We've got a buyer for a remote-controlled bomb disposal robot: a security integrator who will fit it out for one airport, covering terminal, baggage hall and apron. They'd take 10 a year. Its main job is to lift a 30 kg case off the floor 2 m ahead of the arm's base and take it away, on ground that can fall 5 degrees. It also has to touch things 2.9 m up and grip anything up to 300 mm wide.

Doors and aisles are 1 m clear. Keep the vehicle without its arm under 1.5 m long, and the lot under 400 kg for the van's lift. It should do 8 km/h, turn on the spot, and keep its grip when it crosses an 80 mm cable bridge at any angle. It works outdoors in rain and gets hosed down. The site charges at 48 V. Reckon on a 500 W mean draw and four hours per charge, with a pack that swaps in the field. The operator needs to see ahead, behind and into the grip. Their sensors use MIL-DTL-26482 shell size 10 bayonet plugs, and they want a socket at the front, the rear and on the arm. They fire two disruptors on separate lines with 4 mm plugs. One stop button must leave nothing able to move or fire, and the arm must not drop.

Aim for €140,000 to build. We have CNC mills and lathes, welding, a laser, a press brake, printers, a paint booth and an electronics bench. Foundries, forges, moulders, gear cutters, heat treaters and platers are all within a day's drive.

**Design reasoning**

## What 30 kg at 2 m asks

I estimate the masses by group. They add up to 353 kg against a working budget of 320 kg, so I use 353 kg for loads on the ground.

With the arm straight and level and its telescope drawn in, the load hangs 2.05 m from the shoulder.

- Shoulder: 30 × 9.81 × 2.05 = 603 N m, plus about 640 N m for the arm itself, makes 1,240 N m.
- Wrist: 30 × 9.81 × 0.502 = 148 N m, plus about 25 N m for the gripper, makes 173 N m.
- Turret on a 5 degree side slope: about 138 kg m × 9.81 × sin 5° = 118 N m.

## Layout choices

| Question | Chosen | Alternative | Why it loses |
|---|---|---|---|
| Running gear | six driven wheels, 460 mm pitch | four wheels on the same 920 mm base | turning on the spot takes 164 N m a wheel, not 73 |
| Uneven ground | swinging front axle, two rockers | six wheels fixed to the hull | wheels hang in the air on the cable bridge |
| Overhead reach | 500 mm telescope | fixed 920 mm forearm | 682 + 630 + 920 + 560 = 2,792 mm, short of 2.9 m |
| Shoulder | a reducer in each drum | one reducer of that size | rated 790 N m against 1,240 |
| Elbow | one motor, two chains | a motor on each side | second motor and driver to pay for |
| Hull | laser-cut plate, welded | cast hull | patterns to pay for, for only ten a year |

## Keeping six wheels on the floor

The tyres are 430 mm across. Turning on the spot drags the end wheels sideways. At a friction of 0.7 that takes 0.7 × 353 × 9.81 × 0.307 / 0.73 = 1,020 N a side, or 73 N m a wheel. Each 400 W motor gives 1.8 N m through 48:1, rated 80 N m at the wheel. At 6,000 rpm that is 125 rpm, or 10.1 km/h.

With both middle wheels 80 mm up, the rockers tilt 10.0 degrees and the hull 3.3 the other way. The stops allow 15.

A free front axle would let the hull roll when the arm slews, so it locks. Two pads grip a steel sector 153 mm from the pivot: 2 × 8,000 N × 0.3 × 0.153 = 734 N m. The roll moment to set against it is still to be worked out. The screw actuator locks itself and needs no current to hold.

## An arm that holds without power

| Joint | Needed, N m | Rated, N m | What gives it |
|---|---|---|---|
| Turret | 118 | 290 | 200 W, 160:1, then 88/18 teeth, on a 295 mm crossed roller ring |
| Shoulder | 1,240 | 1,570 | two 6 N m motors, 164:1 |
| Elbow | 680 | 900 | two 450 N m reducers, 119:1 |
| Wrist | 173 | 175 | 14 N m gearmotor × 26 teeth × 0.48 |

Every arm drive has a brake; the shoulder's two hold 2 × 8 × 164 = 2,620 N m, the elbow's 24 × 119 = 2,860. The reducers' own angular contact bearings carry shoulder and elbow. The elbow motor lies in a tube between the two side members. Each chain pulls only 450 / 119 / 0.8 / 0.0256 = 185 N, and breaks at 4,400.

The telescope is a 65 × 55 mm tube in an 80 × 70 mm one, pushed by a 14 × 4 ball screw. Fully out, 30 kg hangs 1.23 m past the front bush: 362 N m over 13,100 mm³ is 28 MPa from the load alone. The guides are then only 120 mm apart between their middles, which puts 3.3 kN on the front bush from the load alone; its edge pressure has to be worked out.

## Wrist and jaws in a narrow fork

A worm lets the wrist motor lie along the cheek. The tooth force is 175 / 0.0455 = 3.85 kN, and 3,850 / (22 × 3.5 × 0.39) = 128 MPa. I ask that of strong wrought aluminium bronze, but wouldn't of phosphor bronze. A cone clutch set to slip at 290 to 330 N m keeps the teeth to 241 MPa, against a tensile strength of 680. It stays above the drive's 260 N m peak.

One worm between two sectors closes both fingers. With 115 N m on a 200 mm link, each finger presses with 575 N, so 30 kg is held at a friction of 0.26, to be tested with wet pads. Parallel links keep the pads square from 0 to 360 mm.

## Materials and processes at ten a year

| Pieces | Material | Process and what it asks |
|---|---|---|
| Hull walls, axle skins, most covers | aluminium 5052-H32 | laser; flat but for the turret's hood and front plate, which are bent; MIG seams |
| Axle ends, rockers, turret cheeks, side members, fork cheeks | aluminium 6061-T6 | milled; pockets with cutter radii |
| Hub housings, round caps, cable sleeves | aluminium 6061-T6 | turned |
| Spindle, palm plates, finger links | aluminium 7075-T6 | turned or milled; palm plates doweled |
| Pivots, hub shafts, trunnions | steel 42CrMo4 | turned |
| Gears, sprockets, worms | steel 42CrMo4 | turned, teeth cut; worms hardened |
| Worm wheel, jaw sectors | bronze CuAl10 | turned, teeth milled |
| Pivot bushes; telescope guides | phosphor bronze; phenolic laminate | turned |

Motors, reducers, bearings, tyres, rims, cameras, radio and battery are bought. All six wheel drives are alike.

## Power, stop and firing lines

The 48 V, 60 Ah battery holds 2,880 Wh, and four hours at 500 W take 2,000 Wh. It lifts out by two handles once ten lid screws, two wing nuts and two plugs are undone. The stop button opens the contactor and the arming supply, so the brakes close. The main camera's pan and tilt run on 12 V and stay live. Before release, a relay held in by the 48 V must be added to cut the camera head's supply; the main camera's picture goes with it, but the driving and gripper cameras stay on. Its circuit and place on the junction board have still to be worked out, and how soon it drops out as the 48 V runs down. A brake chopper takes the travel energy: 0.5 × 353 × 2.8² = 1.4 kJ.

Each disruptor line has its own board beside its terminals and stays shorted until key, arming order and firing order agree. No firing line crosses a joint.

## Cables through moving joints

Wheel leads pass through the hollow pivots. The turret turns 200 degrees each way round a 70 mm cable way. At the elbow the trunk winds like a clock spring, along the telescope it is a spiral cable, and at the wrist it lies in loose turns. The gripper rolls endlessly on a slip ring.

## Build and service order

1. Weld and paint the hull and axle box.
2. Fit axle, rockers, wheel drives and the lock's caliper.
3. Fit boards, the lock's actuator and wiring, then the deck with the turret.
4. Build the arm with its forearm and spiral cable on a bench and hang it in the turret, then add the wrist and the gripper.
5. Pull the other cables through, close the arm and set the wrist clutch by torque.
6. Fit camera and battery, close the hull and put on the wheels.

Gasketed side hatches reach fuses and boards with the turret in place. The left one needs the middle wheel off.

## Check against the brief

| Target | Verdict |
|---|---|
| 30 kg at 2 m ahead, 5 degree slope | turret, shoulder and elbow ratings met; the wrist has only 2 N m to spare with the load at the pads' middle, and tipping is estimated at about 8 degrees, both to be tested |
| 2.9 m up | met, 3.29 m |
| 300 mm grip | met, 360 mm |
| 1 m doors | met, 880 mm over the tyres, with the camera boom set within them |
| 1.5 m long | met, 1,350 mm over the tyres |
| 400 kg | met by estimate, 353 kg; to be weighed |
| 8 km/h | met, 10.1 km/h, or 8.1 with the 60:1 gearbox that turning on a slope needs |
| Turn on the spot | 73 of 80 N m empty, 79 with 30 kg, but 79 + 12 = 91 on a 5 degree fall; needs a 60:1 gearbox, for 100 N m and 8.1 km/h; to be tested |
| 80 mm bridge | 13.3 of 15 degrees square on, but just 15 askew on a wide bridge; the rockers' stop arms have to go higher; to be tested |
| 48 V, four hours at 500 W | met |
| Pack swap in the field | to be tested; the ten lid screws make it slow, so the lid needs latches unless the buyer allows the time |
| Views, sockets, two firing lines | met: cameras at nose, tail and gripper; size 10 sockets at nose, tail and wrist; 4 mm terminals on lower arm and wrist |
| Rain and hosing | to be tested, once the nose and tail sockets have caps |
| Stop button | missed for the camera head, which can still pan and tilt; drives, firing and the arm's hold to be tested |
| €140,000 | not costed, so open until the bought units and the work are priced; served by the welded plate hull, six like wheel drives and the single elbow motor |

Trade-offs I accept, and points open before release:

- At 2.2 m the load limit is 15 kg sideways and 10 kg over the tail, and 4 kg over the tail at full reach. There the hull tips about the free rockers' pivots, 380 mm behind the turret axis. The controller has to enforce this, by the joints' angles and currents, and the buyer has yet to agree.
- With 30 kg and the telescope fully out, the robot is at the point of tipping. So the controller has to limit the reach ahead by the load, and hold 30 kg within 2.2 m of the turret axis; this has to be tested on a 5 degree fall. It must limit the reach from the elbow too: level and fully out, load and forearm ask 680 + 30 × 9.81 × 0.5 = 827 N m of its 900, and more than 15 kg of moving tube, wrist and gripper takes them past it.
- The model still lacks the relay for the camera head, the 60:1 wheel gearboxes, the higher stop arms for the rockers and the caps for the nose and tail sockets.
- The wrist has almost no margin at its rating. Held level with its weight at the fingertips, 30 kg needs 190 N m against 175, so the gearmotor must give at least 190 / 26 / 0.48 = 15.2 N m, not 14. Until then a heavy case has to hang from the jaws.
- Neither worm can be trusted to lock itself, so both rely on brakes.
- The clutch's friction scatters, so its nut is set by torque and not by height.

design.py (build123d, millimetres) builds the pieces and their assembly, and ends with product, the parts list, where each made piece names the folder of its shop programs. Part 1 of 8:

FILE: design.py
"""Six-wheeled bomb disposal robot with a seven-axis arm. The front is toward -y, its left side toward +x.

Turned and repeated pieces are built about their own axis, the others about the joint of their link.
"""
import math
import re
from collections import defaultdict
from contextlib import contextmanager
from typing import NamedTuple

from build123d import *


# ---- Standard sizes
PITCH = {3: 0.5, 4: 0.7, 5: 0.8, 6: 1, 8: 1.25, 10: 1.5, 12: 1.75}  # ISO 261
CLEARANCE = {3: 3.4, 4: 4.5, 5: 5.5, 6: 6.6, 8: 9, 10: 11}  # ISO 273, medium
CAP_HEAD = {3: 5.5, 4: 7, 5: 8.5, 6: 10, 8: 13, 10: 16}  # ISO 4762
COUNTERBORE = {3: 6.2, 4: 7.8, 5: 9.5, 6: 11, 8: 14.5, 10: 17.5}
HEX_KEY = {3: 2.5, 4: 3, 5: 4, 6: 5, 8: 6, 10: 8}
SUNK_HEAD = 2.24  # ISO 10642, in diameters
KEY_DEPTH = {4: 2.5, 5: 3, 6: 3.5}  # DIN 6885, in the shaft
LEAD_IN = 0.5
SLIP = 0.06  # the play of a spigot
PRESS = 0.05  # goes onto a pressed bush
SEAT = 0.01  # m5, goes onto a bearing's journal
NIP = 0.02  # N7, comes off a bearing's seat and a key's slot
DOWEL_GRIP = 0.03  # comes off the hole that keeps a dowel, and goes onto the one that slides over it
DOWEL, BIG_DOWEL, DOWEL_L = 6, 8, 20  # ISO 8734
FLAT_PLAY = 0.1  # comes off a pair of driving flats
BACKLASH = 0.2
WELD_PLAY = 0.3  # comes off a spigot that enters a weldment
SEAL_GRIP = 0.3  # goes onto the rubber outside of a seal
M8_NUT = (13, 6.8)  # ISO 4032

# ---- Wheels; z runs outward from the end face of the axle box or rocker
TYRE_D, TYRE_W, TREAD_DEPTH, TREAD_PITCHES = 430, 150, 13, 20
AXLE_Z, WHEEL_PITCH, HUB_X, TYRE_MID = TYRE_D / 2, 460, 240, 125
BEAD_D, BEAD_W, BEAD_STRETCH, RIM_D = 202, 127, 2, 232  # rim 8 x 5 inch
HUB_DRUM_D, HUB_DRUM_L, HUB_DRUM_BORE, HUB_DRUM_FLOOR, HUB_SPIGOT = 210, 34, 196, 8, 134
HUB_SHOULDER, HUB_ROOM, WHEEL_MOTOR_Z, WHEEL_MOTOR_PILOT, HUB_NOSE = 18, 126, 60, 54, 147
WHEEL_BEARING, WHEEL_BEARING_Z = (30, 62, 48), 86
WHEEL_CLIP_Z = WHEEL_BEARING_Z + WHEEL_BEARING[2]
DRIVE_SHAFT, DRIVE_KEY, WHEEL_KEY, WHEEL_KEY_Z, HUB_SHAFT_END, HUB_THREAD_Z = 20, (6, 25), (6, 45), 49, 24, 74
WHEEL_FACE, WHEEL_PILOT, RIM_DISC = 162, 50, 4

# ---- Hull
HULL_HALF, WALL, NOSE_Y, TAIL_Y, HULL_BOTTOM, HULL_TOP, SKIN = 185, 10, -345, 530, 130, 480, 6
HULL_INSIDE, HULL_FLOOR = HULL_HALF - WALL, HULL_BOTTOM + SKIN
BULKHEAD_Y, BULKHEAD_WINDOW_XS = 45, (70, 155)
DECK_T, DECK_SEAM, LID_END = 12, BULKHEAD_Y + WALL / 2, 592
HATCH_HALF, HATCH_YS, LID_SEAL_W, LID_SEAL_T, LID_GROOVE = 160, (67, 505), 10, 5, 3.4
GASKET_T, GASKET = 2, 1.7  # free and squeezed
LUG_YS, LID_LUG_Y, LUG_OUT, LUG_W, LUG_H = (-311, -29), 505, 18, 30, 28
SERVICE_YS, SERVICE_ZS, SERVICE_LAND = (-268, -114), {1: (165, 288), -1: (190, 423)}, 17  # the left and right hatch
BRACKET_X, BRACKET_W, BRACKET_OUT = 159, 50, 22
CAMERA_Z, TAIL_CAMERA_Z, CAMERA_WINDOW = 431, 455, (27, 14)
SOCKET_X, SOCKET_Z, SOCKET_HOLE, SOCKET_PITCH = 112, 411, 17, 18.3  # MIL-DTL-26482, shell size 10
EYE_POINTS = [(side * 165, 392) for side in (-1, 1)]
BUMPER_AT, BUMPER_D, BUMPER_HALF, BUMPER_ARM_X = (568, 408), 45, 215, 165
PANEL_HOLE, PANEL_T, PANEL_NOTCH = 22.5, 6, 3.2
PANEL_POINTS = {"Stop button": (-125, 345), "Arming switch": (-125, 280), "Isolator": (125, 320), "Charging socket": (125, 255)}
VENT_AT = (120, 300)
RAIL_X, RAIL_W, RAIL_H = 91, 30, 15
RAIL_TOP = HULL_FLOOR + RAIL_H
BATTERY_W, BATTERY_YS, BATTERY_H, BATTERY_ROD_Y = 150, (70, 495), 260, 330
BATTERY_HANDLES, BATTERY_GUIDE_X, BATTERY_KEY, CLAMP_BAR_W = 280, 21, 20, 30
MOUNT_YS, MOUNT_H = (-235, 15), 15

# ---- Suspension; a pivot's z runs outward from the hull's outer face
SWING = 15
PIVOT_D, PIVOT_BORE, PIVOT_BUSH_D, PIVOT_BOSS, PIVOT_COLLAR = 60, 36, 70, 84, 76
PIVOT_L, PIVOT_GAP, BUSH_FLANGE, PIVOT_THREAD, END_PLAY = 56, 5, 3, 55, 0.1
PIVOT_NUT_Z = -PIVOT_L - BUSH_FLANGE - END_PLAY
PIVOT_NUT_END, PIVOT_LEAD_IN = PIVOT_NUT_Z - 14, (2.5, 20)  # the lead-in's length and angle, ISO 3601-2
PIVOT_BUSH_L, PIVOT_CORD, PIVOT_GROOVE, PIVOT_SEAL_Z = 20, 3, (65, 4), -1.5
ROCKER_Y, ROCKER_H, ROCKER_COVER_T = WHEEL_PITCH / 2, 180, 4
ROCKER_FACE = HUB_X - HULL_HALF - ROCKER_COVER_T
BUFFER_H, BUFFER_OUT, BUFFER_SPREAD = 35, 22, 62
BUFFER_D, BUFFER_R, ROCKER_WINDOW, ROCKER_TIE_X = 40, 6, (106, 66), 90
AXLE_FRONT, AXLE_BACK, AXLE_BOTTOM, AXLE_TOP, AXLE_HALF = -582, NOSE_Y - PIVOT_GAP, 136, 318, 205
HORN_TOP, HORN_Y = 190, -315
AXLE_COVER_Z, AXLE_COVER, AXLE_WINDOW, COVER_T = 233, (199, 75), (180, 59), 3
LAMP_X, LAMP_Y, LAMP_W, LAMP_L, LAMP_BORE, LAMP_LEAD = 167, -564, 44, 44, 30, 30
LAMP_HOLE = 14
LOCK_Z, LOCK_SCREW_PCD = 368, 70
LOCK_SECTOR_R, LOCK_SECTOR_T, LOCK_HEXAGON, LOCK_BOLT, LOCK_TRAVEL = 175, 10, 46, 36, 2  # the travel to new pads
LOCK_PAD_T, LOCK_PAD_SUNK, LOCK_HALF, LOCK_ZS, LOCK_THROAT, LOCK_BACK = 5, 2.5, 55, (328, 412), 17, -237
LOCK_FLOAT, LOCK_CLIP = (2, 0.4), (45, 42.5, 1.75)  # the sector's room ahead and behind; DIN 471 shaft, groove and clip
LOCK_SECTOR_Z = PIVOT_NUT_END - LOCK_FLOAT[0] - LOCK_SECTOR_T
LOCK_SECTOR_Y, LOCK_CLIP_Z = NOSE_Y - LOCK_SECTOR_Z - LOCK_SECTOR_T, LOCK_SECTOR_Z - LOCK_FLOAT[1]
AXLE_SHAFT_END = LOCK_CLIP_Z - 6
LOCK_PAD_YS = (LOCK_SECTOR_Y - LOCK_PAD_T, LOCK_SECTOR_Y + LOCK_SECTOR_T + LOCK_TRAVEL - NIP)

# ---- Turret, about its axis
TURRET_Y, TURRET_BOTTOM, TURRET_FLOOR, TURRET_END = -150, 498, 516, 182
SLEW_BORE, SLEW_RACE, SLEW_D, SLEW_H, SLEW_TOP = 160, 228, 295, 35, HULL_TOP + 2
SLEW_BOTTOM = SLEW_TOP - SLEW_H
TURRET_MODULE, TURRET_TEETH, PINION_TEETH, TURRET_GEAR_ZS, PINION_ZS = 2.5, 88, 18, (420, 442), (418, 444)
PINION_Y = TURRET_MODULE * (TURRET_TEETH + PINION_TEETH) / 2
SHELF_Z, SHELF_T, SHELF_HALF, SHIM_T, TURRET_MOTOR_PILOT, TURRET_PILOT, TURRET_CABLE_WAY = 380, 20, 55, 1, 50, 90, 70
CHEEK_IN, CHEEK_OUT, CHEEK_TOP, CHEEK_SKIN, CORNER_PLATE_TOP = 111, 183, 748, 5, 614
CHEEK_SCREW_X = 146
HOOD_TOP, HOOD_HALF, SLOPE_FOOT, BEND_R = 574, 107.5, 522, 4
HOOD_POSTS = [(side * 91, -105) for side in (-1, 1)]
HOOD_FRAME_X, CABLE_WINDOW, CABLE_COLLAR = 98, (-10, 150, 541, 563, 8), (80, 8)
TURRET_HUB_D, V_RING = 218, (6.5, 8)  # the height and the fitted width of a V-ring L
ANTENNA_AT, ANTENNA_LEAD = (182, 34), 26
SENSOR_THREAD, SENSOR_L, SCALE_T, SCALE_R = 8, 25, 1, 78

# ---- Shoulder; z runs outward from the middle of the arm
SHOULDER_AT, DRUM_D, CAP_END, CAP_R = (-110, 682), 168, 245, 30
DRUM_BORE, SHOULDER_SEAT, SHOULDER_FLANGE_Z, SHOULDER_MOTOR_Z, SHOULDER_MOTOR_END = 160, 133, 134, 169, 221
SHOULDER_OUTPUT, SHOULDER_OUTPUT_Z, SHOULDER_HOLLOW, SHOULDER_RATIO = 110, 103, 26, 164

# ---- Lower arm, from the shoulder axis; z runs along it
ARM_L, ARM_HALF, MEMBER_IN, MEMBER_OUT, MEMBER_HUB, MEMBER_EDGE = 630, 68, 54, 100, 106, 8
MEMBER_FLOOR, MEMBER_ROOM, CHANNEL_W, CHANNEL_X = 64, 46, 26, 76
EDGE_ZS, EDGE_PILOT = (105, 555), 6  # the rounded edges run out with the cutter's shape
ARM_COVER_HALF, ARM_COVER_Z, ARM_COVER_STEP, ELBOW_D, ELBOW_CAP_X = 58, 136, 512, 140, 110
CHANNEL_ZS, ELBOW_CAP_SPIGOT = (0, ARM_COVER_Z + 40), 130
CROSS_BLOCK_HALF, CROSS_BLOCK_ZS, NOTCH_D, NOTCH_Z = 62, (291, 400), 96, 402
DRIVE_TUBE_D, DRIVE_TUBE_BORE, DRIVE_TUBE_Z, TUBE_CAP_Z = 86, 80, 0, -72
ELBOW_MOTOR_Z, CROSS_SHAFT_D, CROSS_BEARING = 306, 14, (12, 28, 8)
CHAIN_PITCH, CHAIN_ROLLER, SPROCKET_TEETH, CHAIN_SPAN, SPROCKET_XS = 8, 5, 20, 38, (87, 89.8)  # ISO 606 05B-1
TENSIONER_D, TENSIONER_Z, TENSIONER_THROW = 44, 525, 14
CROSS_SEAT = CROSS_BEARING[1] - NIP
SPROCKET_PCD = CHAIN_PITCH / math.sin(math.pi / SPROCKET_TEETH)
CROSS_SHAFT_Z = ARM_L - CHAIN_SPAN * CHAIN_PITCH
CROSS_KEY, LOWER_KEY, SMALL_KEY, LOWER_KEY_X, UPPER_KEY_X = (5, 32), (4, 18), (4, 10), 80, 82
ELBOW_NECK, SPROCKET_PRESS, ELBOW_MOTOR_PILOT, ELBOW_SCALE_R = 28, 0.035, 54, 62
SPROCKET_CLIP, SPROCKET_CLIP_X, SPROCKET_FLOAT = (26.6, 1.5, 2, 38), 88, 0.2  # DIN 471 groove, clip, collar and room to spread
ELBOW_LEAD_AT, DOWEL_POINTS = (31, 332), [(-38, z) for z in (306, 356)]
LOOP_FLOOR, LOOP_STEP, LOOP_FLANGE, LOOP_RS = 94.5, 90, (56, 2), (53, 19)  # the elbow's cable loop
TERMINAL_BOX_Z, TERMINAL_BOX_W, TERMINAL_BOX_H, TERMINAL_BOX_T = 500, 44, 66, 16

# ---- Elbow and forearm, from the elbow axis; the forearm points toward -y
FOREARM_PITCH, FOREARM_IN, STROKE, EXTENSION, TUBE_Z = 33.5, 920, 500, 390, 20
ELBOW_HALF, ELBOW_BACK, NECK_START, NECK_END, NECK_HALF = 52, 70, -70, -255, 44
ELBOW_OUTPUT, ELBOW_OUTPUT_X, ELBOW_SEAT, ELBOW_FLANGE, ELBOW_END, ELBOW_HOLLOW, ELBOW_RATIO = 84, 21, 113, 133, 83, 20, 119
ELBOW_NECK_X, ELBOW_SLOT, ELBOW_SENSOR_ANGLE = 76, (21, 24), 110  # the slot's width and rear end
RAIL_PLATE_T, RAIL_PLATE_END, RAIL_PLATE_HALF, NOTCH_YS = 10, 30, 44, range(-223, -32, 38)
JUNCTION_END, JUNCTION_ZS, JUNCTION_WALL, JUNCTION_LID_T = 155, (-30, 96), 6, 4
OUTER_TUBE_D, OUTER_TUBE_BORE, MOUTH, INNER_TUBE_D, INNER_TUBE_BORE = 80, 70, 710, 65, 55
CAGE_ZS, CAGE_FOOT, TUBE_POCKET_END, TUBE_END_L, TUBE_END_PROUD, FUNNEL = (45, 55), -22, -176, 54, 1, 3.5
GUIDE_L, GUIDE_D, WIPER_L, GUIDE_KEY, GUIDE_KEY_AT, KEYWAY_FLOOR, KEYWAY_TOP = 30, 75, 5, (8, 50), 60, 30, 37
SCREW_D, SCREW_LEAD, SCREW_BEARING, SCREW_BEARING_Y, SCREW_END = 14, 4, (12, 32, 15.9), 42, 620
SCREW_NUT, NUT_NOSE, NUT_AT, PUSH_TUBE, PUSH_SOCKET, PUSH_PIN_L = (27, 30), (22, 8, 1.5), 10, (28, 20), 26, 50
GUARD_TUBE, GUARD_END, TRUNK_BUSH, TRUNK_RS, CLAMP_BUSH = (32, 29), 660, (7, 11, 8), (23, 20), (4.5, 9.5, 8)
COIL_R, COIL_TURNS = 20.5, 13
SMALL_SHAFT, SHAFT_DEPTH = (9.5, 7), 13  # diameter and size across the flats; depth in the gearmotor

# ---- Wrist fork, from the wrist axis; y runs back along the forearm
FORK_IN, FORK_OUT, FORK_FRONT, FORK_BACK, FORK_TOP, FORK_BOTTOM, FORK_R = 51, 99, -44, 223, 77, -38, 55
BRIDGE_YS = (152, 185)
BRIDGE_FLOOR, BRIDGE_LEAD, BRIDGE_WAY, TUBE_PILOT, BRIDGE_DOWELS = 174, (164, 0), 20, 24, [(161, -21), (161, 58)]
INNER_TUBE_L = FOREARM_IN - BRIDGE_YS[1] - TUBE_END_PROUD - CAGE_ZS[1]
TUBE_END_Z = INNER_TUBE_L + TUBE_END_PROUD - TUBE_END_L
FORK_FLOOR, FORK_CEILING, WORM_X, WRIST_BEARING = 62, 73, 79, (30, 55, 9)
WORM_MODULE, WORM_D, WORM_HALF, WORM_NECK, WORM_CAP_L = 3.5, 21, 18, 13, 12
WORM_JOURNAL, NEEDLE_SLEEVE, THRUST_RACE, THRUST_WASHER_T, THRUST_SUNK = 10, (19, 14), (24, 9), 2.5, 5  # DIN 5429 NKX10
WORM_SEAT = NEEDLE_SLEEVE[0]
DRIVE_BEARING, DRIVE_BEARING_X, DRIVE_BOSS_D, DRIVE_BOSS_X = (30, 62, 16), 49, 72, 67  # beside the worm wheel
WRIST_SEAT, DRIVE_SEAT = WRIST_BEARING[1] - NIP, DRIVE_BEARING[1] - NIP
PRESSURE_ANGLE, WORM_ADDENDUM, WORM_CLEARANCE = 25, 0.9 * WORM_MODULE, 0.2 * WORM_MODULE  # the thread of both worms
WHEEL_W, WHEEL_RIM = 22, 6.25  # of the wrist's wheel and the jaws' sectors; the rim stands so far from the worm's axis
WORM_TIP, WHEEL_THROAT = WORM_D + 2 * WORM_ADDENDUM, WORM_D / 2 - WORM_ADDENDUM
WORM_ROOT = 2 * (WHEEL_THROAT - WORM_CLEARANCE)
WRIST_TEETH, WORM_REAR_Y, WORM_CAP_SPIGOT, MOTOR_BLOCK_YS = 26, 32, 28, (47, 51)
WORM_Z = 55  # the centre distance; the teeth of wheel and sectors are shifted to suit theirs
CLUTCH_D, CLUTCH_ANGLE, CLUTCH_CONE_L, CLUTCH_HUB_D, CLUTCH_HUB_T = 65, 15, 9.5, 50, 2.5
CLUTCH_SHAFT, CLUTCH_SLEEVE, CLUTCH_SPRING_T, CLUTCH_THREAD_XS = (25, 20), (40, 14.5), 6.8, (104, 123)
CLUTCH_SEAL = (40, 52, 7)  # DIN 3760
CLUTCH_BOSS, BLANKING_PLATE, BLANKING_PLATE_T = 72, (129, 175, 38, 70), 5
CLUTCH_X, CLUTCH_END = WORM_X - WHEEL_W / 2 - CLUTCH_HUB_T, WORM_X + WHEEL_W / 2 + CLUTCH_HUB_T
TRUNNION_FLANGE, TRUNNION_X, TRUNNION_PCD, WRIST_SCALE_R = 68, 42, 52, 39
SMALL_MOTOR_D, WRIST_MOTOR_L, ROLL_MOTOR_L, SMALL_MOTOR_PILOT = 32, 165, 104, 19
MOTOR_FOOT, SPOOL_D, SPOOL_END, SPOOL_LOOP_R = (72, 28), 28, 85, 28  # the foot's rear and lower edge; the wrist's cable loop

# ---- Gripper, from the wrist axis; it points toward -z
BLOCK_HALF, BLOCK_YS, BLOCK_ZS, BLOCK_BORE = 48, (-73, 46), (-85, 44), 56
DOME_W, DOME_YS, DOME_TOP, DOME_CAP_TOP, DOME_FLOOR, DOME_LEAD = 88, (-29, -11), 90, 122, 5, (-31, -1)
ROLL_MODULE, ROLL_TEETH, ROLL_PINION_TEETH, ROLL_BEARING, ROLL_WEB_ZS = 1, 82, 20, (60, 90, 13), (-60, -54)
PINION_BUSH = (6, 8, 8)  # ISO 3547
ROLL_MOTOR_Y = -ROLL_MODULE * (ROLL_TEETH + ROLL_PINION_TEETH) / 2
ROLL_HOUSING_D, ROLL_HOUSING_Z, ROLL_SEAL = 116, -128, (65, 85, 8)
SPINDLE_D, SPINDLE_Z, TONGUE_Z, PALM_GAP, PALM_T = 92, -162, -180, 28, 6
JAW_MOTOR_D, JAW_MOTOR_Z, JAW_MOTOR_L, CAMERA_WAY_Y = 42, -140, 125, 25.75
SECTOR_TEETH, SECTOR_ARC, BLADE_T, LINK_PIN, SECTOR_DOWEL = 17, (123, 237), 14, 8, 15
SECTOR_SHIFTS = {"left": -180 / SECTOR_TEETH, "right": 0}  # how far each sector is turned on its link
INNER_PIVOT, PIVOT_OFFSET, LINK_L, LINK_W = (40, -240), (29, 22), 200, 18
SECTOR_STEP = LINK_W / 2 + 1
JAW_ANGLE, JAW_OPEN = 32, 64.2  # 360 mm between the pads when open
JAW_ZS, JAW_W, JAW_T, JAW_PAD_T, JAW_HOLES = (-120, -4), 34, 12, 3, (-90, -62, -34)
NOSE_BLOCK_ZS = (-302, -267)
PALM_RISE, PALM_RAMP, PALM_CROWN_ZS = 3, 15, (-249, -197)
PALM_DOWEL_L, PALM_DOWEL_PROUD, CAMERA_CABLE, GLAND = 12, 3.5, 3.5, (8, 11, 14)  # the gland's thread, hexagon and height
SLIP_FLANGE_T, SLIP_ROTOR_L, SLIP_TOP = 5, 26, 13
WORM_PLAY, JOURNAL_L = 0.2, 22
WRIST_WORM_SHOULDERS = (FORK_FRONT + WORM_CAP_L + THRUST_RACE[1], WORM_REAR_Y - THRUST_RACE[1] - WORM_PLAY)
JAW_WORM_SHOULDERS = (NOSE_BLOCK_ZS[1] - THRUST_SUNK + THRUST_RACE[1] - INNER_PIVOT[1],
                      TONGUE_Z - THRUST_RACE[1] - WORM_PLAY - INNER_PIVOT[1])

# ---- Camera boom and head; z runs up the boom, and both clamps turn about y
BOOM_LEAN, HEAD_TWIST, HEAD_LEAN, PAN, TILT = -61, -35, 37, 35, 3
BOOM_L, BOOM_D, BOOM_PIVOT_Z, SLEEVE_D, SLEEVE_ZS, SLEEVE_FLOOR, PADDLE_T = 305, 25, 32, 32, (24, 74), 34, 12
CLAMP_SWING, CLAMP_PIN_R, LOCK_WASHER = 65, 10.5, (8.7, 13.5, 2.5)
POST_D, POST_TOP = 52, 66
BOOM_CABLE, STRAP_Z, STRAP_W, STRAP_T = 4.5, 167, 20, 1.5
SERVO_D, SERVO_L, SERVO_OUTPUT, SERVO_NOSE, YOKE_FLOOR = 44, 26, 26, 7, 5
YOKE_D, YOKE_T, YOKE_ARM_W, YOKE_ARM_T, TILT_Z = 88, 32, 70, 35, 140
BARREL_D, BARREL_BORE, BARREL_HALF, BARREL_FLAT, WINDOW_T = 86, 70, 76, 42, 3
SPOT_D, SPOT_X, SPOT_Y, SPOT_ZS, SPOT_BORE = 32, 21, 58, (14, 76), 24

# ---- Electrics; a board is its size, its holes and the places of its sockets
BOARD_T, BOARD_HOLE, BOARD_LIFT, TIE_MOUNT, TIE_HEIGHT, TRUNK_TIE_HEIGHT = 1.6, 3.2, 6, (13, 5), 8.5, 10.5
TRAY_Z, TRAY_T, TRAY_HALF, TRAY_YS = RAIL_TOP + MOUNT_H, 5, 165, (-250, 30)
TRAY_TOP = TRAY_Z + TRAY_T
POWER_BOARD, MAIN_BOARD, FIRING_BOARD = (100, 150), (100, 110), (80, 48)
TURRET_BOARD, JUNCTION_BOARD, ARM_BOARD = (130, 72), (70, 42), (80, 48)
POWER_SOCKETS = {"J1": (24, -65), **{f"J{2 + k}": (-26, 15 * k - 50) for k in range(8)}, "J10": (-26, -65), "J11": (-43, -56),
                 "J12": (43, -40)}
MAIN_SOCKETS = {"J1": (-22, -46), "J2": (22, -47), "J3": (42, 34), "J4": (42, 18), "J5": (42, -2), "J6": (42, -24),
                **{f"J{7 + k}": (-37, 13 * k - 28) for k in range(6)}, "J14": (42, -39)}
FIRING_SOCKETS = {"J1": (34, 0), "J2": (-34, 0)}
TURRET_SOCKETS = {"J1": (0, -14), "J2": (-22, -24), "J3": (20, -28), "J4": (-50, -16), "J5": (50, -16), "J6": (36, 12), "J7": (40, 29),
                  "J8": (-44, 12), "J9": (-36, 27), "J10": (-19, 29), "J11": (2, 8), "J12": (16, 29)}
JUNCTION_BOARD_SOCKETS = {"J1": (-29, 0), "J2": (-16, 1), "J3": (-20, -15), "J4": (29, 0), "J5": (11.5, 4), "J6": (-5, -15),
                          "J7": (16, 15), "J8": (-19, 15), "J9": (19, -16)}
ARM_SOCKETS = {"J1": (32, -4), "J2": (14, -18), "J3": (16, 2), "J4": (8, 18), "J5": (23, 18), "J6": (-22, 18), "J7": (-20, 2)}
CONTACTOR, FUSE_BLOCK, CONVERTER, RADIO, FOOT_T = (44, 44, 58), (50, 40, 34), (60, 80, 26), (84, 56, 24), 3
CHOPPER = (64, 130, 40)
BATTERY_TOP, BATTERY_ROD_L, CLAMP_BAR_T = HULL_FLOOR + BATTERY_H, 290, 8

# ---- Materials, finishes and bought units
LOCK = "self-locking screw actuator 48 V 60 W, 8 kN, 6 mm stroke, 2 mm/s, motor at the side, with force sensing and CAN driver"
WHEEL_MOTOR = ("brushless servo gearmotor 48 V 400 W, 1.8 N m up to 2100 rpm, 6000 rpm with field weakening, "
               "planetary gearbox 48:1, hollow keyed output, 4 N m brake, encoder and CAN driver")
SLEWING_RING = "sealed crossed roller slewing bearing 160x295x35"
TURRET_DRIVE = "brushless servo gearmotor 48 V 200 W 3000 rpm, planetary gearbox 160:1, slip clutch, 1 N m brake, multi-turn encoder and CAN driver"
# The reducers have the outlines, masses and ratings of the catalogue sizes 42 and 25, and are ordered with a bored input shaft.
SHOULDER_REDUCER = ("cycloidal reducer size 42, 164:1, 159 x 66, with angular contact main bearings and hollow input, "
                    "790 N m at 2 rpm, 1030 N m peak")
SHOULDER_MOTOR = "hollow-shaft brushless servo motor 48 V 200 W, 6 N m, with slip clutch, 8 N m brake, encoder and CAN driver"
ELBOW_DRIVE = ("brushless servo gearmotor 48 V 400 W 3000 rpm, bevel planetary gearbox 12:1, "
               "hollow keyed output, slip clutch, brake holding 24 N m at the output, absolute encoder and CAN driver")
ELBOW_REDUCER = ("cycloidal reducer size 25, 119:1, 133 x 62, with angular contact main bearings and hollow input, "
                 "450 N m at 2 rpm, 610 N m peak")
TELESCOPE_DRIVE = ("brushless servo gearmotor 48 V 100 W 3000 rpm, planetary gearbox 6:1, "
                   "hollow output, brake holding 3 N m at the output, multi-turn encoder and CAN driver")
LEAD_SCREW = "rolled ball screw 14x4 with machined end, and nut 27 x 30 with a nose M22x1.5, 6 kN"
WRIST_DRIVE = ("brushless servo gearmotor 32 x 165, 48 V 180 W 16000 rpm, planetary gearbox 218:1, "
               "14 N m, hollow output, brake holding 25 N m at the output, encoder and CAN driver")
ROLL_DRIVE = ("brushless servo gearmotor 48 V 100 W 10000 rpm, planetary gearbox 123:1, "
              "8 N m, hollow output, brake holding 25 N m at the output, encoder and CAN driver")
JAW_DRIVE = ("brushless servo gearmotor 48 V 100 W 5000 rpm, planetary gearbox 220:1, "
             "28 N m, hollow output, brake holding 25 N m at the output, encoder and CAN driver with torque sensing")
WORM_BEARING = "needle roller and thrust ball bearing NKX10"
SLIP_RING_NAME = "capsule slip ring, 8 ways of 3 A, with solder tags on the rotor and a JST PA socket on the stator"
CAMERA_SERVO = "geared servo actuator 12 V 10 W, 3 N m, self-locking, with encoder, CAN driver and fused slip ring"
PLATE, ALLOY, STRONG_ALLOY = "aluminium 5052-H32", "aluminium 6061-T6", "aluminium 7075-T6"
STEEL, STAINLESS, BRONZE = "alloy steel 42CrMo4", "stainless steel 303", "phosphor bronze"
GEAR_BRONZE = "bronze CuAl10"  # wrought bar CuAl10Ni5Fe4, EN 12163 CW307G R680, for slow worm wheels under high load
LAMINATE, NITRILE, SPONGE = "phenolic laminate", "rubber NBR", "foam"
GREEN, DARK, BLACK, CLEAR, RUBBER = "#566b50 paint", "#45464d paint", "#1e1e22 anodised", "aluminium", "black rubber"


# ======== Sketches and features that the pieces share

HERE = Location()
WAYS = {"+x": (1, 0, 0), "-x": (-1, 0, 0), "+y": (0, 1, 0), "-y": (0, -1, 0), "+z": (0, 0, 1), "-z": (0, 0, -1)}
HANGING = (Align.CENTER, Align.CENTER, Align.MAX)


def polar(radius, angle, centre=(0, 0)):
    return centre[0] + radius * math.cos(math.radians(angle)), centre[1] + radius * math.sin(math.radians(angle))


def ring(pcd, count, start=0, centre=(0, 0)):
    return [polar(pcd / 2, start + 360 * k / count, centre) for k in range(count)]


def grid(us, vs):
    return [(u, v) for u in us for v in vs]


def both(half, centre=0):
    return centre - half, centre + half


def tangent(point, radius, side, centre=(0, 0)):
    """Where a line from the point touches a circle."""
    du, dv = point[0] - centre[0], point[1] - centre[1]
    return polar(radius, math.degrees(math.atan2(dv, du) + side * math.acos(radius / math.hypot(du, dv))), centre)


def seat(way, level, point=(0, 0)):
    """A place whose z points along way. The point is (y, z) across x, (x, z) across y and (x, y) across z."""
    origin = list(point)
    origin.insert("xyz".index(way[1]), level)
    return Plane(tuple(origin), x_dir=(0, 1, 0) if way[1] == "x" else (1, 0, 0), z_dir=WAYS[way]).location


def seats(way, level, points):
    return [seat(way, level, point) for point in points]


def outward(side, level=0, point=(0, 0)):
    """A place on the left (1) or right (-1) whose z points away from the middle."""
    return seat("+x" if side > 0 else "-x", side * level, point)


def radial(diameter, z, angles):
    return [Rot(0, 0, angle) * seat("+x", diameter / 2, (0, z)) for angle in angles]


def rect(u0, u1, v0, v1, radius=0):
    with BuildSketch() as sketch:
        with Locations(((u0 + u1) / 2, (v0 + v1) / 2)):
            Rectangle(abs(u1 - u0), abs(v1 - v0))
        if radius:
            fillet(sketch.vertices(), radius)
    return sketch.sketch


def disc(diameter, *centres):
    with BuildSketch() as sketch:
        with Locations(*(centres or [(0, 0)])):
            Circle(diameter / 2)
    return sketch.sketch


def hexagon(across_flats):
    with BuildSketch() as sketch:
        RegularPolygon(across_flats / 2, 6, major_radius=False)
    return sketch.sketch


def slot(a, b, width):
    with BuildSketch() as sketch:
        with Locations(((a[0] + b[0]) / 2, (a[1] + b[1]) / 2)):
            SlotCenterToCenter(math.dist(a, b), width, rotation=math.degrees(math.atan2(b[1] - a[1], b[0] - a[0])))
    return sketch.sketch


def blended(shape, *corners):
    """The sketch with a radius at the corner nearest each (u, v, radius)."""
    with BuildSketch() as sketch:
        add(shape)
        for u, v, radius in corners:
            fillet(sketch.vertices().sort_by_distance((u, v, 0))[0], radius)
    return sketch.sketch


def outline(*corners):
    """A polygon through (u, v) or (u, v, corner radius)."""
    points = [tuple(corner[:2]) for corner in corners]
    if sum(a[0] * b[1] - b[0] * a[1] for a, b in zip(points, points[1:] + points[:1])) < 0:
        points.reverse()
    with BuildSketch() as sketch:
        Polygon(*points, align=None)
    return blended(sketch.sketch, *[corner for corner in corners if len(corner) == 3])


def arch(width, foot, centre):
    """Square at the foot, round about the centre height."""
    return rect(*both(width / 2), foot, centre) + disc(width, (0, centre))


def flatted(diameter, across):
    return disc(diameter) & rect(*both(across / 2), *both(diameter))


def pad(axis, start, end, sketch, mode=Mode.ADD):
    """Extrudes a sketch along x, y or z between two levels."""
    plane = {"x": Plane.YZ.offset(start), "y": Plane.XZ.offset(-start), "z": Plane.XY.offset(start)}[axis]
    way = Vector(WAYS["+" + axis]) * math.copysign(1, end - start)
    extrude([plane * face for face in sketch.faces()], abs(end - start), dir=way, mode=mode)


def pocket(axis, start, end, sketch):
    pad(axis, start, end, sketch, Mode.SUBTRACT)


def steps(start, *lengths):
    """The (diameter, z) corners of a stepped shaft or bore; each length is (diameter, z at its end)."""
    corners = []
    for diameter, end in lengths:
        corners += [(diameter, start), (diameter, end)]
        start = end
    return corners


def turned(outside, inside=None, edge=LEAD_IN, mode=Mode.ADD):
    """Revolves (diameter, z) or (diameter, z, radius) corners about z, with a chamfer on each square outer edge."""
    inside = inside or [(0, outside[0][1]), (0, outside[-1][1])]
    loop = [(corner[0] / 2, *corner[1:]) for corner in outside + inside[::-1]]
    corners = []
    for before, corner, after in zip(loop[-1:] + loop, loop, loop[1:] + loop[:1]):
        here = Vector(corner[:2])
        into, onward = here - Vector(before[:2]), Vector(after[:2]) - here
        square = into.normalized().cross(onward.normalized()).Z > 0.999
        if edge and square and corner[0] and len(corner) == 2 and min(into.length, onward.length) > 1.9 * edge:
            corners += [tuple(here - into.normalized() * edge)[:2], tuple(here + onward.normalized() * edge)[:2]]
        else:
            corners.append(corner)
    revolve(Plane.XZ * outline(*corners).face(), Axis.Z, mode=mode)


def drill(places, diameter, depth):
    with Locations(*places):
        Cylinder(diameter / 2, depth, align=HANGING, mode=Mode.SUBTRACT)


def bore(place, diameter, depth):
    """A seat with a lead-in."""
    drill([place], diameter, depth)
    with Locations(place):
        Cone(diameter / 2, diameter / 2 + LEAD_IN, LEAD_IN, align=HANGING, mode=Mode.SUBTRACT)


def thread(places, size, depth):
    """Tapped holes, with the core drill's run-out under them."""
    drill(places, size, depth)
    drill(places, round(size - PITCH[size] + 0.01, 1), depth + 2 * PITCH[size])


def screw_size(name):
    return tuple(int(number) for number in re.search(r"M(\d+)x(\d+)", name).groups())


class Screws(NamedTuple):
    """A screw pattern. Its places lie on the tapped face and point at the heads, which bear `grip` above it."""
    name: str
    grip: float
    places: list

    def within(self, frame):
        return self._replace(places=[frame.inverse() * place for place in self.places])

    def at(self, *frames):
        return self._replace(places=[frame * place for frame in frames for place in self.places])

    @property
    def depth(self):
        size, length = screw_size(self.name)
        return math.ceil(length - self.grip + 1.5 * PITCH[size])


def tap(*patterns, depth=None):
    for screws in patterns:
        thread(screws.places, screw_size(screws.name)[0], depth or screws.depth)


def clear(*patterns, sunk=0):
    """Clearance holes, countersunk where the screw is, and counterbored by `sunk`."""
    for screws in patterns:
        size = screw_size(screws.name)[0]
        heads = [place * Pos(0, 0, screws.grip) for place in screws.places]
        drill(heads, CLEARANCE[size], screws.grip + 0.5)
        if screws.name.startswith("Countersunk"):
            rim, foot = SUNK_HEAD * size / 2 + sunk, CLEARANCE[size] / 2
            with Locations(*[head * Pos(0, 0, sunk) for head in heads]):
                Cone(foot, rim, rim - foot, align=HANGING, mode=Mode.SUBTRACT)
        elif sunk:
            drill([head * Pos(0, 0, sunk) for head in heads], COUNTERBORE[size], sunk)


def keyseat(shaft, width, length, middle):
    """DIN 6885 A, on the +x side of a shaft along z."""
    reach = (length - width) / 2
    pocket("x", shaft / 2 - KEY_DEPTH[width], shaft, slot((0, middle - reach), (0, middle + reach), width - NIP))


def key_place(shaft, width, middle):
    return Pos(shaft / 2 - KEY_DEPTH[width], 0, middle)


def keyway_top(shaft, width):
    return shaft / 2 + width - KEY_DEPTH[width] + 0.3


def keyway(shaft, width):
    return rect(0, keyway_top(shaft, width), *both(width / 2))


def gear_outline(module, teeth):
    """20 degree involute teeth, the first one on +x."""
    pitch = module * teeth / 2
    base, root, tip = pitch * math.cos(math.radians(20)), pitch - 1.25 * module, pitch + module

    def involute(radius):
        angle = math.acos(min(base / radius, 1))
        return math.tan(angle) - angle

    def half(radius):
        return math.degrees((math.pi * module / 2 - BACKLASH) / (2 * pitch) + involute(pitch) - involute(radius))

    start = max(base, root)
    radii = [start + (tip - start) * share for share in (0, 0.15, 0.4, 0.7, 1)]
    edges = []
    for k in range(teeth):
        middle, following = 360 * k / teeth, 360 * (k + 1) / teeth
        for side in (-1, 1):
            edges.append(Edge.make_spline([polar(radius, middle + side * half(radius)) for radius in radii]))
            if root < base:
                edges.append(Edge.make_line(polar(root, middle + side * half(base)), polar(base, middle + side * half(base))))
        edges.append(Edge.make_line(polar(tip, middle - half(tip)), polar(tip, middle + half(tip))))
        edges.append(Edge.make_line(polar(root, middle + half(root)), polar(root, following - half(root))))
    with BuildSketch() as sketch:
        make_face(edges)
    return sketch.sketch


def bent_section(corners, thickness, radius):
    """The section of a sheet whose outside runs clockwise through the corners."""
    points = [Vector(corner) for corner in corners]
    normals = [(b - a).normalized().cross(Vector(0, 0, 1)) for a, b in zip(points, points[1:])]
    mitres = [(a + b) / (1 + a.dot(b)) for a, b in zip(normals[:1] + normals, normals + normals[-1:])]
    inside = [tuple(point + mitre * thickness)[:2] for point, mitre in zip(points, mitres)]
    return outline(corners[0], *[(*corner, radius + thickness) for corner in corners[1:-1]], corners[-1],
                   inside[-1], *[(*corner, radius) for corner in inside[-2:0:-1]], inside[0])


# ======== Screw patterns and places that mating pieces share

# ---- Wheel
DRUM_SCREWS = Screws("Cap screw M8x25", HUB_DRUM_FLOOR, seats("+z", 0, ring(156, 6)))
HUB_SCREWS = Screws("Countersunk screw M5x16", (HUB_DRUM_D - HUB_DRUM_BORE) / 2, radial(HUB_DRUM_BORE, 26, range(10, 360, 40)))
WHEEL_MOTOR_SCREWS = Screws("Cap screw M6x20", WALL, seats("+z", WHEEL_MOTOR_Z, ring(110, 4, 45)))
WHEEL_BOLTS = Screws("Hex bolt M8x16", RIM_DISC, seats("+z", WHEEL_FACE, ring(78, 8)))

# ---- Suspension
AXLE_PIVOT = seat("-y", NOSE_Y, (0, AXLE_Z))
ROCKER_PIVOTS = [outward(side, HULL_HALF, (ROCKER_Y, AXLE_Z)) for side in (1, -1)]
FRONT_HUBS = [outward(side, HUB_X, (-WHEEL_PITCH, AXLE_Z)) for side in (1, -1)]
ROCKER_HUBS = [Rot(0, 0, turn) * Pos(-ROCKER_Y, 0, ROCKER_FACE + ROCKER_COVER_T) for turn in (0, 180)]
ROCKER_DRUM = Rot(0, 0, 30)  # keeps the drum's screws out of the cable channel
PIVOT_HOUSING_SCREWS = Screws("Cap screw M8x20", 10, seats("-z", -WALL, ring(106, 6)))
PIVOT_SHAFT_SCREWS = Screws("Cap screw M8x20", 10, seats("+z", PIVOT_GAP + WALL, ring(96, 6)))
ROCKER_COVER_SCREWS = Screws("Button screw M5x20", ROCKER_COVER_T + COVER_T, seats("+z", ROCKER_FACE, grid((-110, 0, 110), both(80))))
AXLE_COVER_SCREWS = Screws("Button screw M5x12", COVER_T + GASKET, seats(
    "-y", AXLE_FRONT, grid(range(-172, 173, 86), both(66, AXLE_COVER_Z)) + grid(both(189), both(36, AXLE_COVER_Z))))
LAMP_PLACES = seats("-y", LAMP_Y, grid(both(LAMP_X), [AXLE_TOP + LAMP_W / 2]))
LAMP_SCREWS = Screws("Button screw M3x8", 3, seats("+z", 0, ring(37, 4, 45)))
LOCK_PLATE_SCREWS = Screws("Button screw M5x20", WALL, seats("-y", NOSE_Y + WALL, ring(LOCK_SCREW_PCD, 6, centre=(0, LOCK_Z))))
LOCK_DOWELS = ring(LOCK_SCREW_PCD - 10, 2, 90, (0, LOCK_Z))
LOCK_PLACE = seat("-y", LOCK_BACK, (0, LOCK_Z))
LOCK_SCREWS = Screws("Cap screw M6x20", 11, seats("-z", 0, grid(both(32), both(22))))
AXLE_DOWELS = seats("+z", PIVOT_GAP + WALL + PIVOT_SHAFT_SCREWS.grip, ring(96, 2, 90))


def stop_height(face, reach):
    """The height of a stop arm whose buffer, `reach` from the pivot, meets a face of that height at full swing."""
    swing = math.radians(SWING)
    rise = face - AXLE_Z + BUFFER_R + (reach + BUFFER_D / 2 - BUFFER_R) * math.sin(swing)
    return AXLE_Z + rise / math.cos(swing) + BUFFER_H - BUFFER_R + M8_NUT[1]


STOP_POINTS = [(HORN_Y, stop_height(HORN_TOP, HULL_HALF + BUFFER_OUT)),
               *grid(both(BUFFER_SPREAD, ROCKER_Y), [stop_height(AXLE_Z + ROCKER_H / 2, BUFFER_SPREAD)])]
STOP_ARMS = [Pos(side * HULL_HALF, y, z) * Rot(0, 0, 90 - 90 * side) for side in (1, -1) for y, z in STOP_POINTS]

# ---- Hull
LUGS = [Pos(side * HULL_HALF, y, HULL_TOP) * Rot(0, 0, 90 - 90 * side) for side in (1, -1) for y in LUG_YS]
LUG_BOLT = Screws("Button screw M8x30", DECK_T, [Pos(LUG_OUT / 2, 0, 0)])
LID_LUGS = [Pos(side * HULL_HALF, LID_LUG_Y, HULL_TOP) * Rot(0, 0, 90 - 90 * side) for side in (1, -1)]
LID_BOLTS = Screws("Button screw M8x25", SKIN, LUG_BOLT.places).at(*LID_LUGS)
BRACKETS = [Pos(x, NOSE_Y, HULL_TOP) for x in both(BRACKET_X)]
BRACKET_SCREWS = Screws("Button screw M6x16", 6, seats("-y", 0, grid(both(9), [-28])))
BRACKET_BOLT = Screws("Button screw M8x25", DECK_T, [Pos(0, -13, 0)])
LID_SCREWS = Screws("Countersunk screw M5x16", SKIN, seats("+z", HULL_TOP, grid(both(HULL_HALF - WALL / 2), range(80, 501, 140))))
DECK_DOWELS = grid(both(HULL_HALF - WALL / 2), [BULKHEAD_Y - 10])  # they keep the turret gear in mesh
BLANKING_SCREWS = Screws("Button screw M8x10", 0, seats("-y", NOSE_Y, [(96, 379), (-120, 340), (-60, 330)]))
CAMERA_PLACES = [seat("-y", NOSE_Y, (0, CAMERA_Z)), seat("+y", TAIL_Y, (0, TAIL_CAMERA_Z))]
CAMERA_SCREWS = Screws("Button screw M4x12", 5, seats("+z", 0, grid(both(33), both(18))))
NOSE_SOCKETS = seats("-y", NOSE_Y, grid(both(SOCKET_X), [SOCKET_Z]))
TAIL_SOCKET = seat("+y", TAIL_Y, (SOCKET_X, TAIL_CAMERA_Z))
SOCKET_SCREWS = Screws("Button screw M3x8", 3, seats("+z", 0, grid(both(SOCKET_PITCH / 2), both(SOCKET_PITCH / 2))))


def service_screws(side):
    reach, rows = SERVICE_LAND / 2, 3 if side > 0 else 4
    ys, (low, high) = (SERVICE_YS[0] - reach, SERVICE_YS[1] + reach), SERVICE_ZS[side]
    zs = [low - reach + (high - low + 2 * reach) * k / (rows - 1) for k in range(rows)]
    points = grid(ys, zs) + grid([sum(ys) / 2], (zs[0], zs[-1]))
    return Screws("Button screw M5x12", COVER_T + GASKET, [outward(side, HULL_HALF, point) for point in points])


# ---- Turret
TURRET = Pos(0, TURRET_Y, 0)
SLEW_SCREWS = Screws("Countersunk screw M10x30", HULL_TOP + DECK_T - SLEW_TOP, seats("+z", SLEW_TOP, ring(270, 12, 15)))
TURRET_BOLTS = Screws("Cap screw M10x80", 59, seats("+z", SLEW_BOTTOM, ring(184, 12, 15)))
SHELF_SCREWS = Screws("Cap screw M10x30", WALL + SHIM_T, seats("+y", BULKHEAD_Y - SHIM_T, grid((-42, 0, 42), [SHELF_Z + SHELF_T / 2])))
TURRET_MOTOR = Pos(0, TURRET_Y + PINION_Y, SHELF_Z)
TURRET_MOTOR_SCREWS = Screws("Cap screw M6x25", 13, seats("+z", 0, ring(68, 4, 45)))
TURRET_SENSOR = TURRET * Pos(0, SCALE_R, TURRET_GEAR_ZS[0] - 2 * SCALE_T)
PINION_SCREW = Screws("Set screw M5x8", 0, radial(DRIVE_SHAFT + 16, 30, [180]))

CHEEK_SCREWS = Screws("Cap screw M10x30", 7, seats("-z", TURRET_FLOOR, grid(both(CHEEK_SCREW_X), range(-150, 151, 100))))
CHEEK_DOWELS = grid(both(CHEEK_SCREW_X), both(100))  # they put both reducer seats in line
CORNER_X = (CHEEK_IN - COVER_T + CHEEK_OUT) / 2
CORNER_PLATES = seats("-y", -TURRET_END, grid(both(CORNER_X), [TURRET_BOTTOM]))
CORNER_SCREWS = Screws("Button screw M5x12", COVER_T, seats("+z", 0, grid(both(20), (9, 63, 106))))
CHEEK_COVER_POINTS = [(-170, 528), (0, 528), (176, 528), (176, 655), (52, 739), (-25, 739)]
RIB_SCREWS = Screws("Cap screw M6x20", 10, seats("-z", TURRET_FLOOR, grid(both(85), [-137])))
SLOPE_TOP = (HOOD_TOP - SLOPE_FOOT - TURRET_END - COVER_T, HOOD_TOP)
SLOPE = Pos(0, *SLOPE_TOP) * Rot(45, 0, 0) * Pos(0, 0, -COVER_T)
SLOPE_SCREWS = Screws("Button screw M5x12", COVER_T, [SLOPE * Pos(x, -14, 0) for x in (-60, 0, 60)])
LIP_SCREWS = Screws("Button screw M5x12", COVER_T, seats("-y", -TURRET_END, grid((-80, 0, 80), [TURRET_BOTTOM + 9])))
HOOD_FRAME_SCREWS = Screws("Cap screw M5x20", 10, seats("-z", TURRET_FLOOR, grid(both(HOOD_FRAME_X + WALL / 2), (-100, 120))))
HOOD_SCREWS = LIP_SCREWS.at(Rot(0, 0, 180))
HOOD_TOP_SCREWS = Screws("Button screw M5x12", COVER_T, seats("+z", HOOD_TOP - COVER_T, HOOD_POSTS))
FRONT_PLATE_LINE = [(-TURRET_END - COVER_T, TURRET_BOTTOM), (-TURRET_END - COVER_T, SLOPE_FOOT), (SLOPE_TOP[0] - 1, HOOD_TOP - 1)]
HOOD_LINE = [(SLOPE_TOP[0] + 2, HOOD_TOP), (TURRET_END + COVER_T, HOOD_TOP), (TURRET_END + COVER_T, TURRET_BOTTOM)]
ANTENNAS = [Pos(side * ANTENNA_AT[0], ANTENNA_AT[1], CHEEK_TOP) * Rot(0, 0, 90 - 90 * side) for side in (1, -1)]
ANTENNA_SCREWS = Screws("Cap screw M5x20", 12, seats("+z", 0, grid([-44], both(11))))


def cheek_cover_screws(side):
    return Screws("Countersunk screw M3x8", COVER_T, [outward(side, CHEEK_IN, point) * Rot(180, 0, 0) for point in CHEEK_COVER_POINTS])


# ---- Shoulder
SHOULDER_CASE_SCREWS = Screws("Cap screw M6x35", 20, seats("+z", SHOULDER_FLANGE_Z, ring(147, 12, 15)))
SHOULDER_BOLTS = Screws("Cap screw M10x65", 46 + SHIM_T, seats("+z", SHOULDER_OUTPUT_Z - SHIM_T, ring(86, 6)))
SHOULDER_MOTOR_SCREWS = Screws("Cap screw M5x16", 6, seats("+z", SHOULDER_MOTOR_Z, ring(121, 4, 45)))
DRUM_CAP_SCREWS = Screws("Set screw M4x4", 0, radial(DRUM_D - SLIP, CHEEK_OUT - 4.5, (70, 110)))
SHOULDER_SENSOR = seat("-x", CHEEK_IN - COVER_T, (SHOULDER_AT[0] + SCALE_R, SHOULDER_AT[1]))


def drum_axis(side):
    """Its y points up on both sides."""
    return outward(side, 0, SHOULDER_AT) * Rot(0, 0, 90 - 90 * side)


# ---- Lower arm
ELBOW_AXIS = seat("+x", 0, (0, ARM_L))
CROSS_AXIS = seat("+x", 0, (0, CROSS_SHAFT_Z))
SIDES = [HERE, Rot(0, 0, 180)]
CROSS_BLOCK_SCREWS = Screws("Cap screw M8x25", MEMBER_FLOOR - MEMBER_IN, seats("+x", MEMBER_IN, grid(both(24), (314, 350))))
ARM_COVER_SCREWS = Screws("Countersunk screw M3x8", COVER_T, seats("+x", MEMBER_OUT, grid(both(52), range(150, 451, 100))))
ELBOW_COVER_SCREWS = Screws("Countersunk screw M3x8", COVER_T - 1, seats("+x", MEMBER_OUT, grid(both(52), [570])))
CHANNEL_SCREWS = Screws("Countersunk screw M3x8", COVER_T, seats("-x", MEMBER_IN + COVER_T, grid(both(20), (0, 130))))
ELBOW_MOTOR_SCREWS = Screws("Cap screw M5x16", 6, seats("-z", ELBOW_MOTOR_Z, ring(69, 4, 45)))
DRIVE_TUBE_SCREWS = Screws("Set screw M5x8", 0, radial(DRIVE_TUBE_D - SLIP + 16, CROSS_BLOCK_ZS[0] + 7, (90, 270)))
ELBOW_CASE_SCREWS = Screws("Cap screw M5x20", 11, seats("+z", MEMBER_FLOOR, ring(123, 16, 180 / 16)))
LOOP_TRAY_SCREWS = Screws("Cap screw M5x35", 25.3, [ELBOW_CASE_SCREWS.places[k] for k in (1, 10, 14)])  # three of the case's on the right
ELBOW_BOLTS = Screws("Cap screw M8x60", 49.5, seats("+z", ELBOW_OUTPUT_X, ring(62, 10)))
TENSIONER = seat("+x", MEMBER_FLOOR, (0, TENSIONER_Z))
TENSIONER_SCREW = Screws("Cap screw M8x35", 27, [Pos(0, TENSIONER_THROW, 0)])
TERMINAL_BOX = seat("+x", MEMBER_OUT + COVER_T, (5, TERMINAL_BOX_Z))
TERMINAL_BOX_SCREWS = Screws("Button screw M4x12", COVER_T, seats("-z", 0, [(0, -5), (0, 5 - TERMINAL_BOX_H)]))
TERMINAL_POINTS = [(0, -22), (0, -44)]

# ---- Forearm
TUBE_AXIS = seat("-y", 0, (0, TUBE_Z))  # z runs forward, y up
RAIL_SCREWS = Screws("Button screw M4x12", RAIL_PLATE_T / 2, seats("+z", ARM_HALF, grid(both(39.5), [*NOTCH_YS[:2], NOTCH_YS[-1]])))
OUTER_TUBE_SCREWS = Screws("Set screw M8x8", 0, seats("+z", ARM_HALF, grid([0], (-195, -235))))
JUNCTION_SCREWS = Screws("Cap screw M5x16", JUNCTION_WALL, seats("+y", ELBOW_BACK, grid(both(30), (-13, 56))))
JUNCTION_LID_SCREWS = Screws("Button screw M4x12", JUNCTION_LID_T,
                             seats("+y", JUNCTION_END, grid(both(NECK_HALF - 5.5), (JUNCTION_ZS[0] + 5.5, JUNCTION_ZS[1] - 5.5))))
JUNCTION_SOCKETS = seats("-y", ELBOW_BACK, grid(both(18), [82]))
JUNCTION_TETHER = [((-18, 44, 82), "-y"), ((-29, 33, 81), "-x"), ((-40, 46, 79), "+y"), ((-38, ELBOW_BACK, 79), "+y")]
TELESCOPE_MOTOR = seat("-y", ELBOW_BACK, (0, TUBE_Z))
TELESCOPE_MOTOR_SCREWS = Screws("Cap screw M4x12", 5, seats("-z", 0, grid(both(24), both(15))))
CAGE_SCREWS = Screws("Cap screw M4x20", 12, seats("+z", CAGE_FOOT, grid(both(25.5), [-sum(CAGE_ZS) / 2])))
ELBOW_SENSOR = seat("+x", MEMBER_IN - 2 * SCALE_T, polar(ELBOW_SCALE_R, ELBOW_SENSOR_ANGLE))
ELBOW_SCALE = both(8, 2 * ELBOW_SCALE_R)  # the encoder ring's diameters, with its track under the head
ELBOW_SENSOR_WAY = seat("+y", ELBOW_BACK + JUNCTION_WALL, (0, ELBOW_SCALE_R - 8))
PUSH_PIN = seat("+x", INNER_TUBE_BORE / 2, (0, TUBE_END_Z + PUSH_SOCKET / 2))
TUBE_END_SCREWS = Screws("Countersunk screw M5x12", 4.4, [place for z in (TUBE_END_Z + 10, TUBE_END_Z + 28)
                                                          for place in radial(INNER_TUBE_BORE, z, (90, 215, 325))])


# ---- Wrist
WRIST_WORM = Plane((WORM_X, 0, WORM_Z), x_dir=(0, 0, -1), z_dir=(0, 1, 0)).location
WRIST_MOTOR = WRIST_WORM * seat("-z", MOTOR_BLOCK_YS[1])
WORM_CAP = WRIST_WORM * seat("-z", FORK_FRONT)
WORM_CAP_SCREWS = Screws("Cap screw M3x10", 4, seats("+z", 0, ring(35, 4, 32) + ring(35, 4, 58)))
SMALL_MOTOR_SCREWS = Screws("Countersunk screw M3x12", 6, seats("+z", 0, ring(26, 4, 45)))
WRIST_MOTOR_SCREWS = Screws("Countersunk screw M3x10", MOTOR_BLOCK_YS[1] - MOTOR_BLOCK_YS[0], SMALL_MOTOR_SCREWS.places).at(WRIST_MOTOR)
MOTOR_BLOCK_SCREWS = Screws("Cap screw M5x25", 18, seats("+x", FORK_FLOOR, grid((56, 66), [33.3])))
CHEEK_TOP_SCREWS = Screws("Button screw M3x4", 0, seats("+z", FORK_TOP, grid((67, 79), [71])))  # they blank two holes for accessories
TUBE_END_BOLTS = Screws("Cap screw M6x25", BRIDGE_YS[1] - BRIDGE_FLOOR, seats("+z", 0, ring(44, 6)))
BRIDGE_SEAT = seat("-y", BRIDGE_YS[1])
BRIDGE_COVER_SCREWS = Screws("Countersunk screw M3x8", COVER_T, seats("-y", BRIDGE_YS[0], grid(both(42), (-30, 68))))
TRUNNION_SCREWS = Screws("Countersunk screw M6x16", BLOCK_HALF - TRUNNION_X, seats("+z", TRUNNION_X, ring(TRUNNION_PCD, 6)))
TRUNNION_DOWELS = seats("+z", BLOCK_HALF, ring(TRUNNION_PCD, 2, 30))  # they carry the wrist's torque
WRIST_SENSOR = seat("+x", -BLOCK_HALF - 2 * SCALE_T, (0, -WRIST_SCALE_R))
SOCKET_BLOCK = Pos(FORK_OUT + COVER_T, 142, 48)
SOCKET_BLOCK_SCREWS = Screws("Button screw M4x12", COVER_T, seats("-x", 0, [(6, -38), (56, -38)]))
BINDING_POSTS = seats("+x", 32, grid([38], (0, -24)))
CAP_TETHER = [((118, 116, 48), "-y"), ((122, 112, 15), "-z"), ((125, 155, -28), "+y"), ((125, 190, 4), "+z")]
BLANKING_PLATE_SCREWS = Screws("Button screw M4x8", BLANKING_PLATE_T, seats("-x", -FORK_OUT - COVER_T, [(135, 64), (169, 44)]))


def bridge_screws(side):
    return Screws("Cap screw M6x20", 5, [outward(side, FORK_IN, (176, z)) for z in (-20, 20, 42, 64)])


def fork_cover_screws(side):
    points = ((-31, 72), (30, -45.5), (41.5, 35), (125, -33), (217, -20), (217, 25))
    return Screws("Countersunk screw M3x8", COVER_T, [outward(side, FORK_OUT, point) for point in points])


# ---- Gripper
ROLL_MOTOR = seat("-z", ROLL_WEB_ZS[1], (0, ROLL_MOTOR_Y))
JAW_MOTOR = seat("-z", JAW_MOTOR_Z)
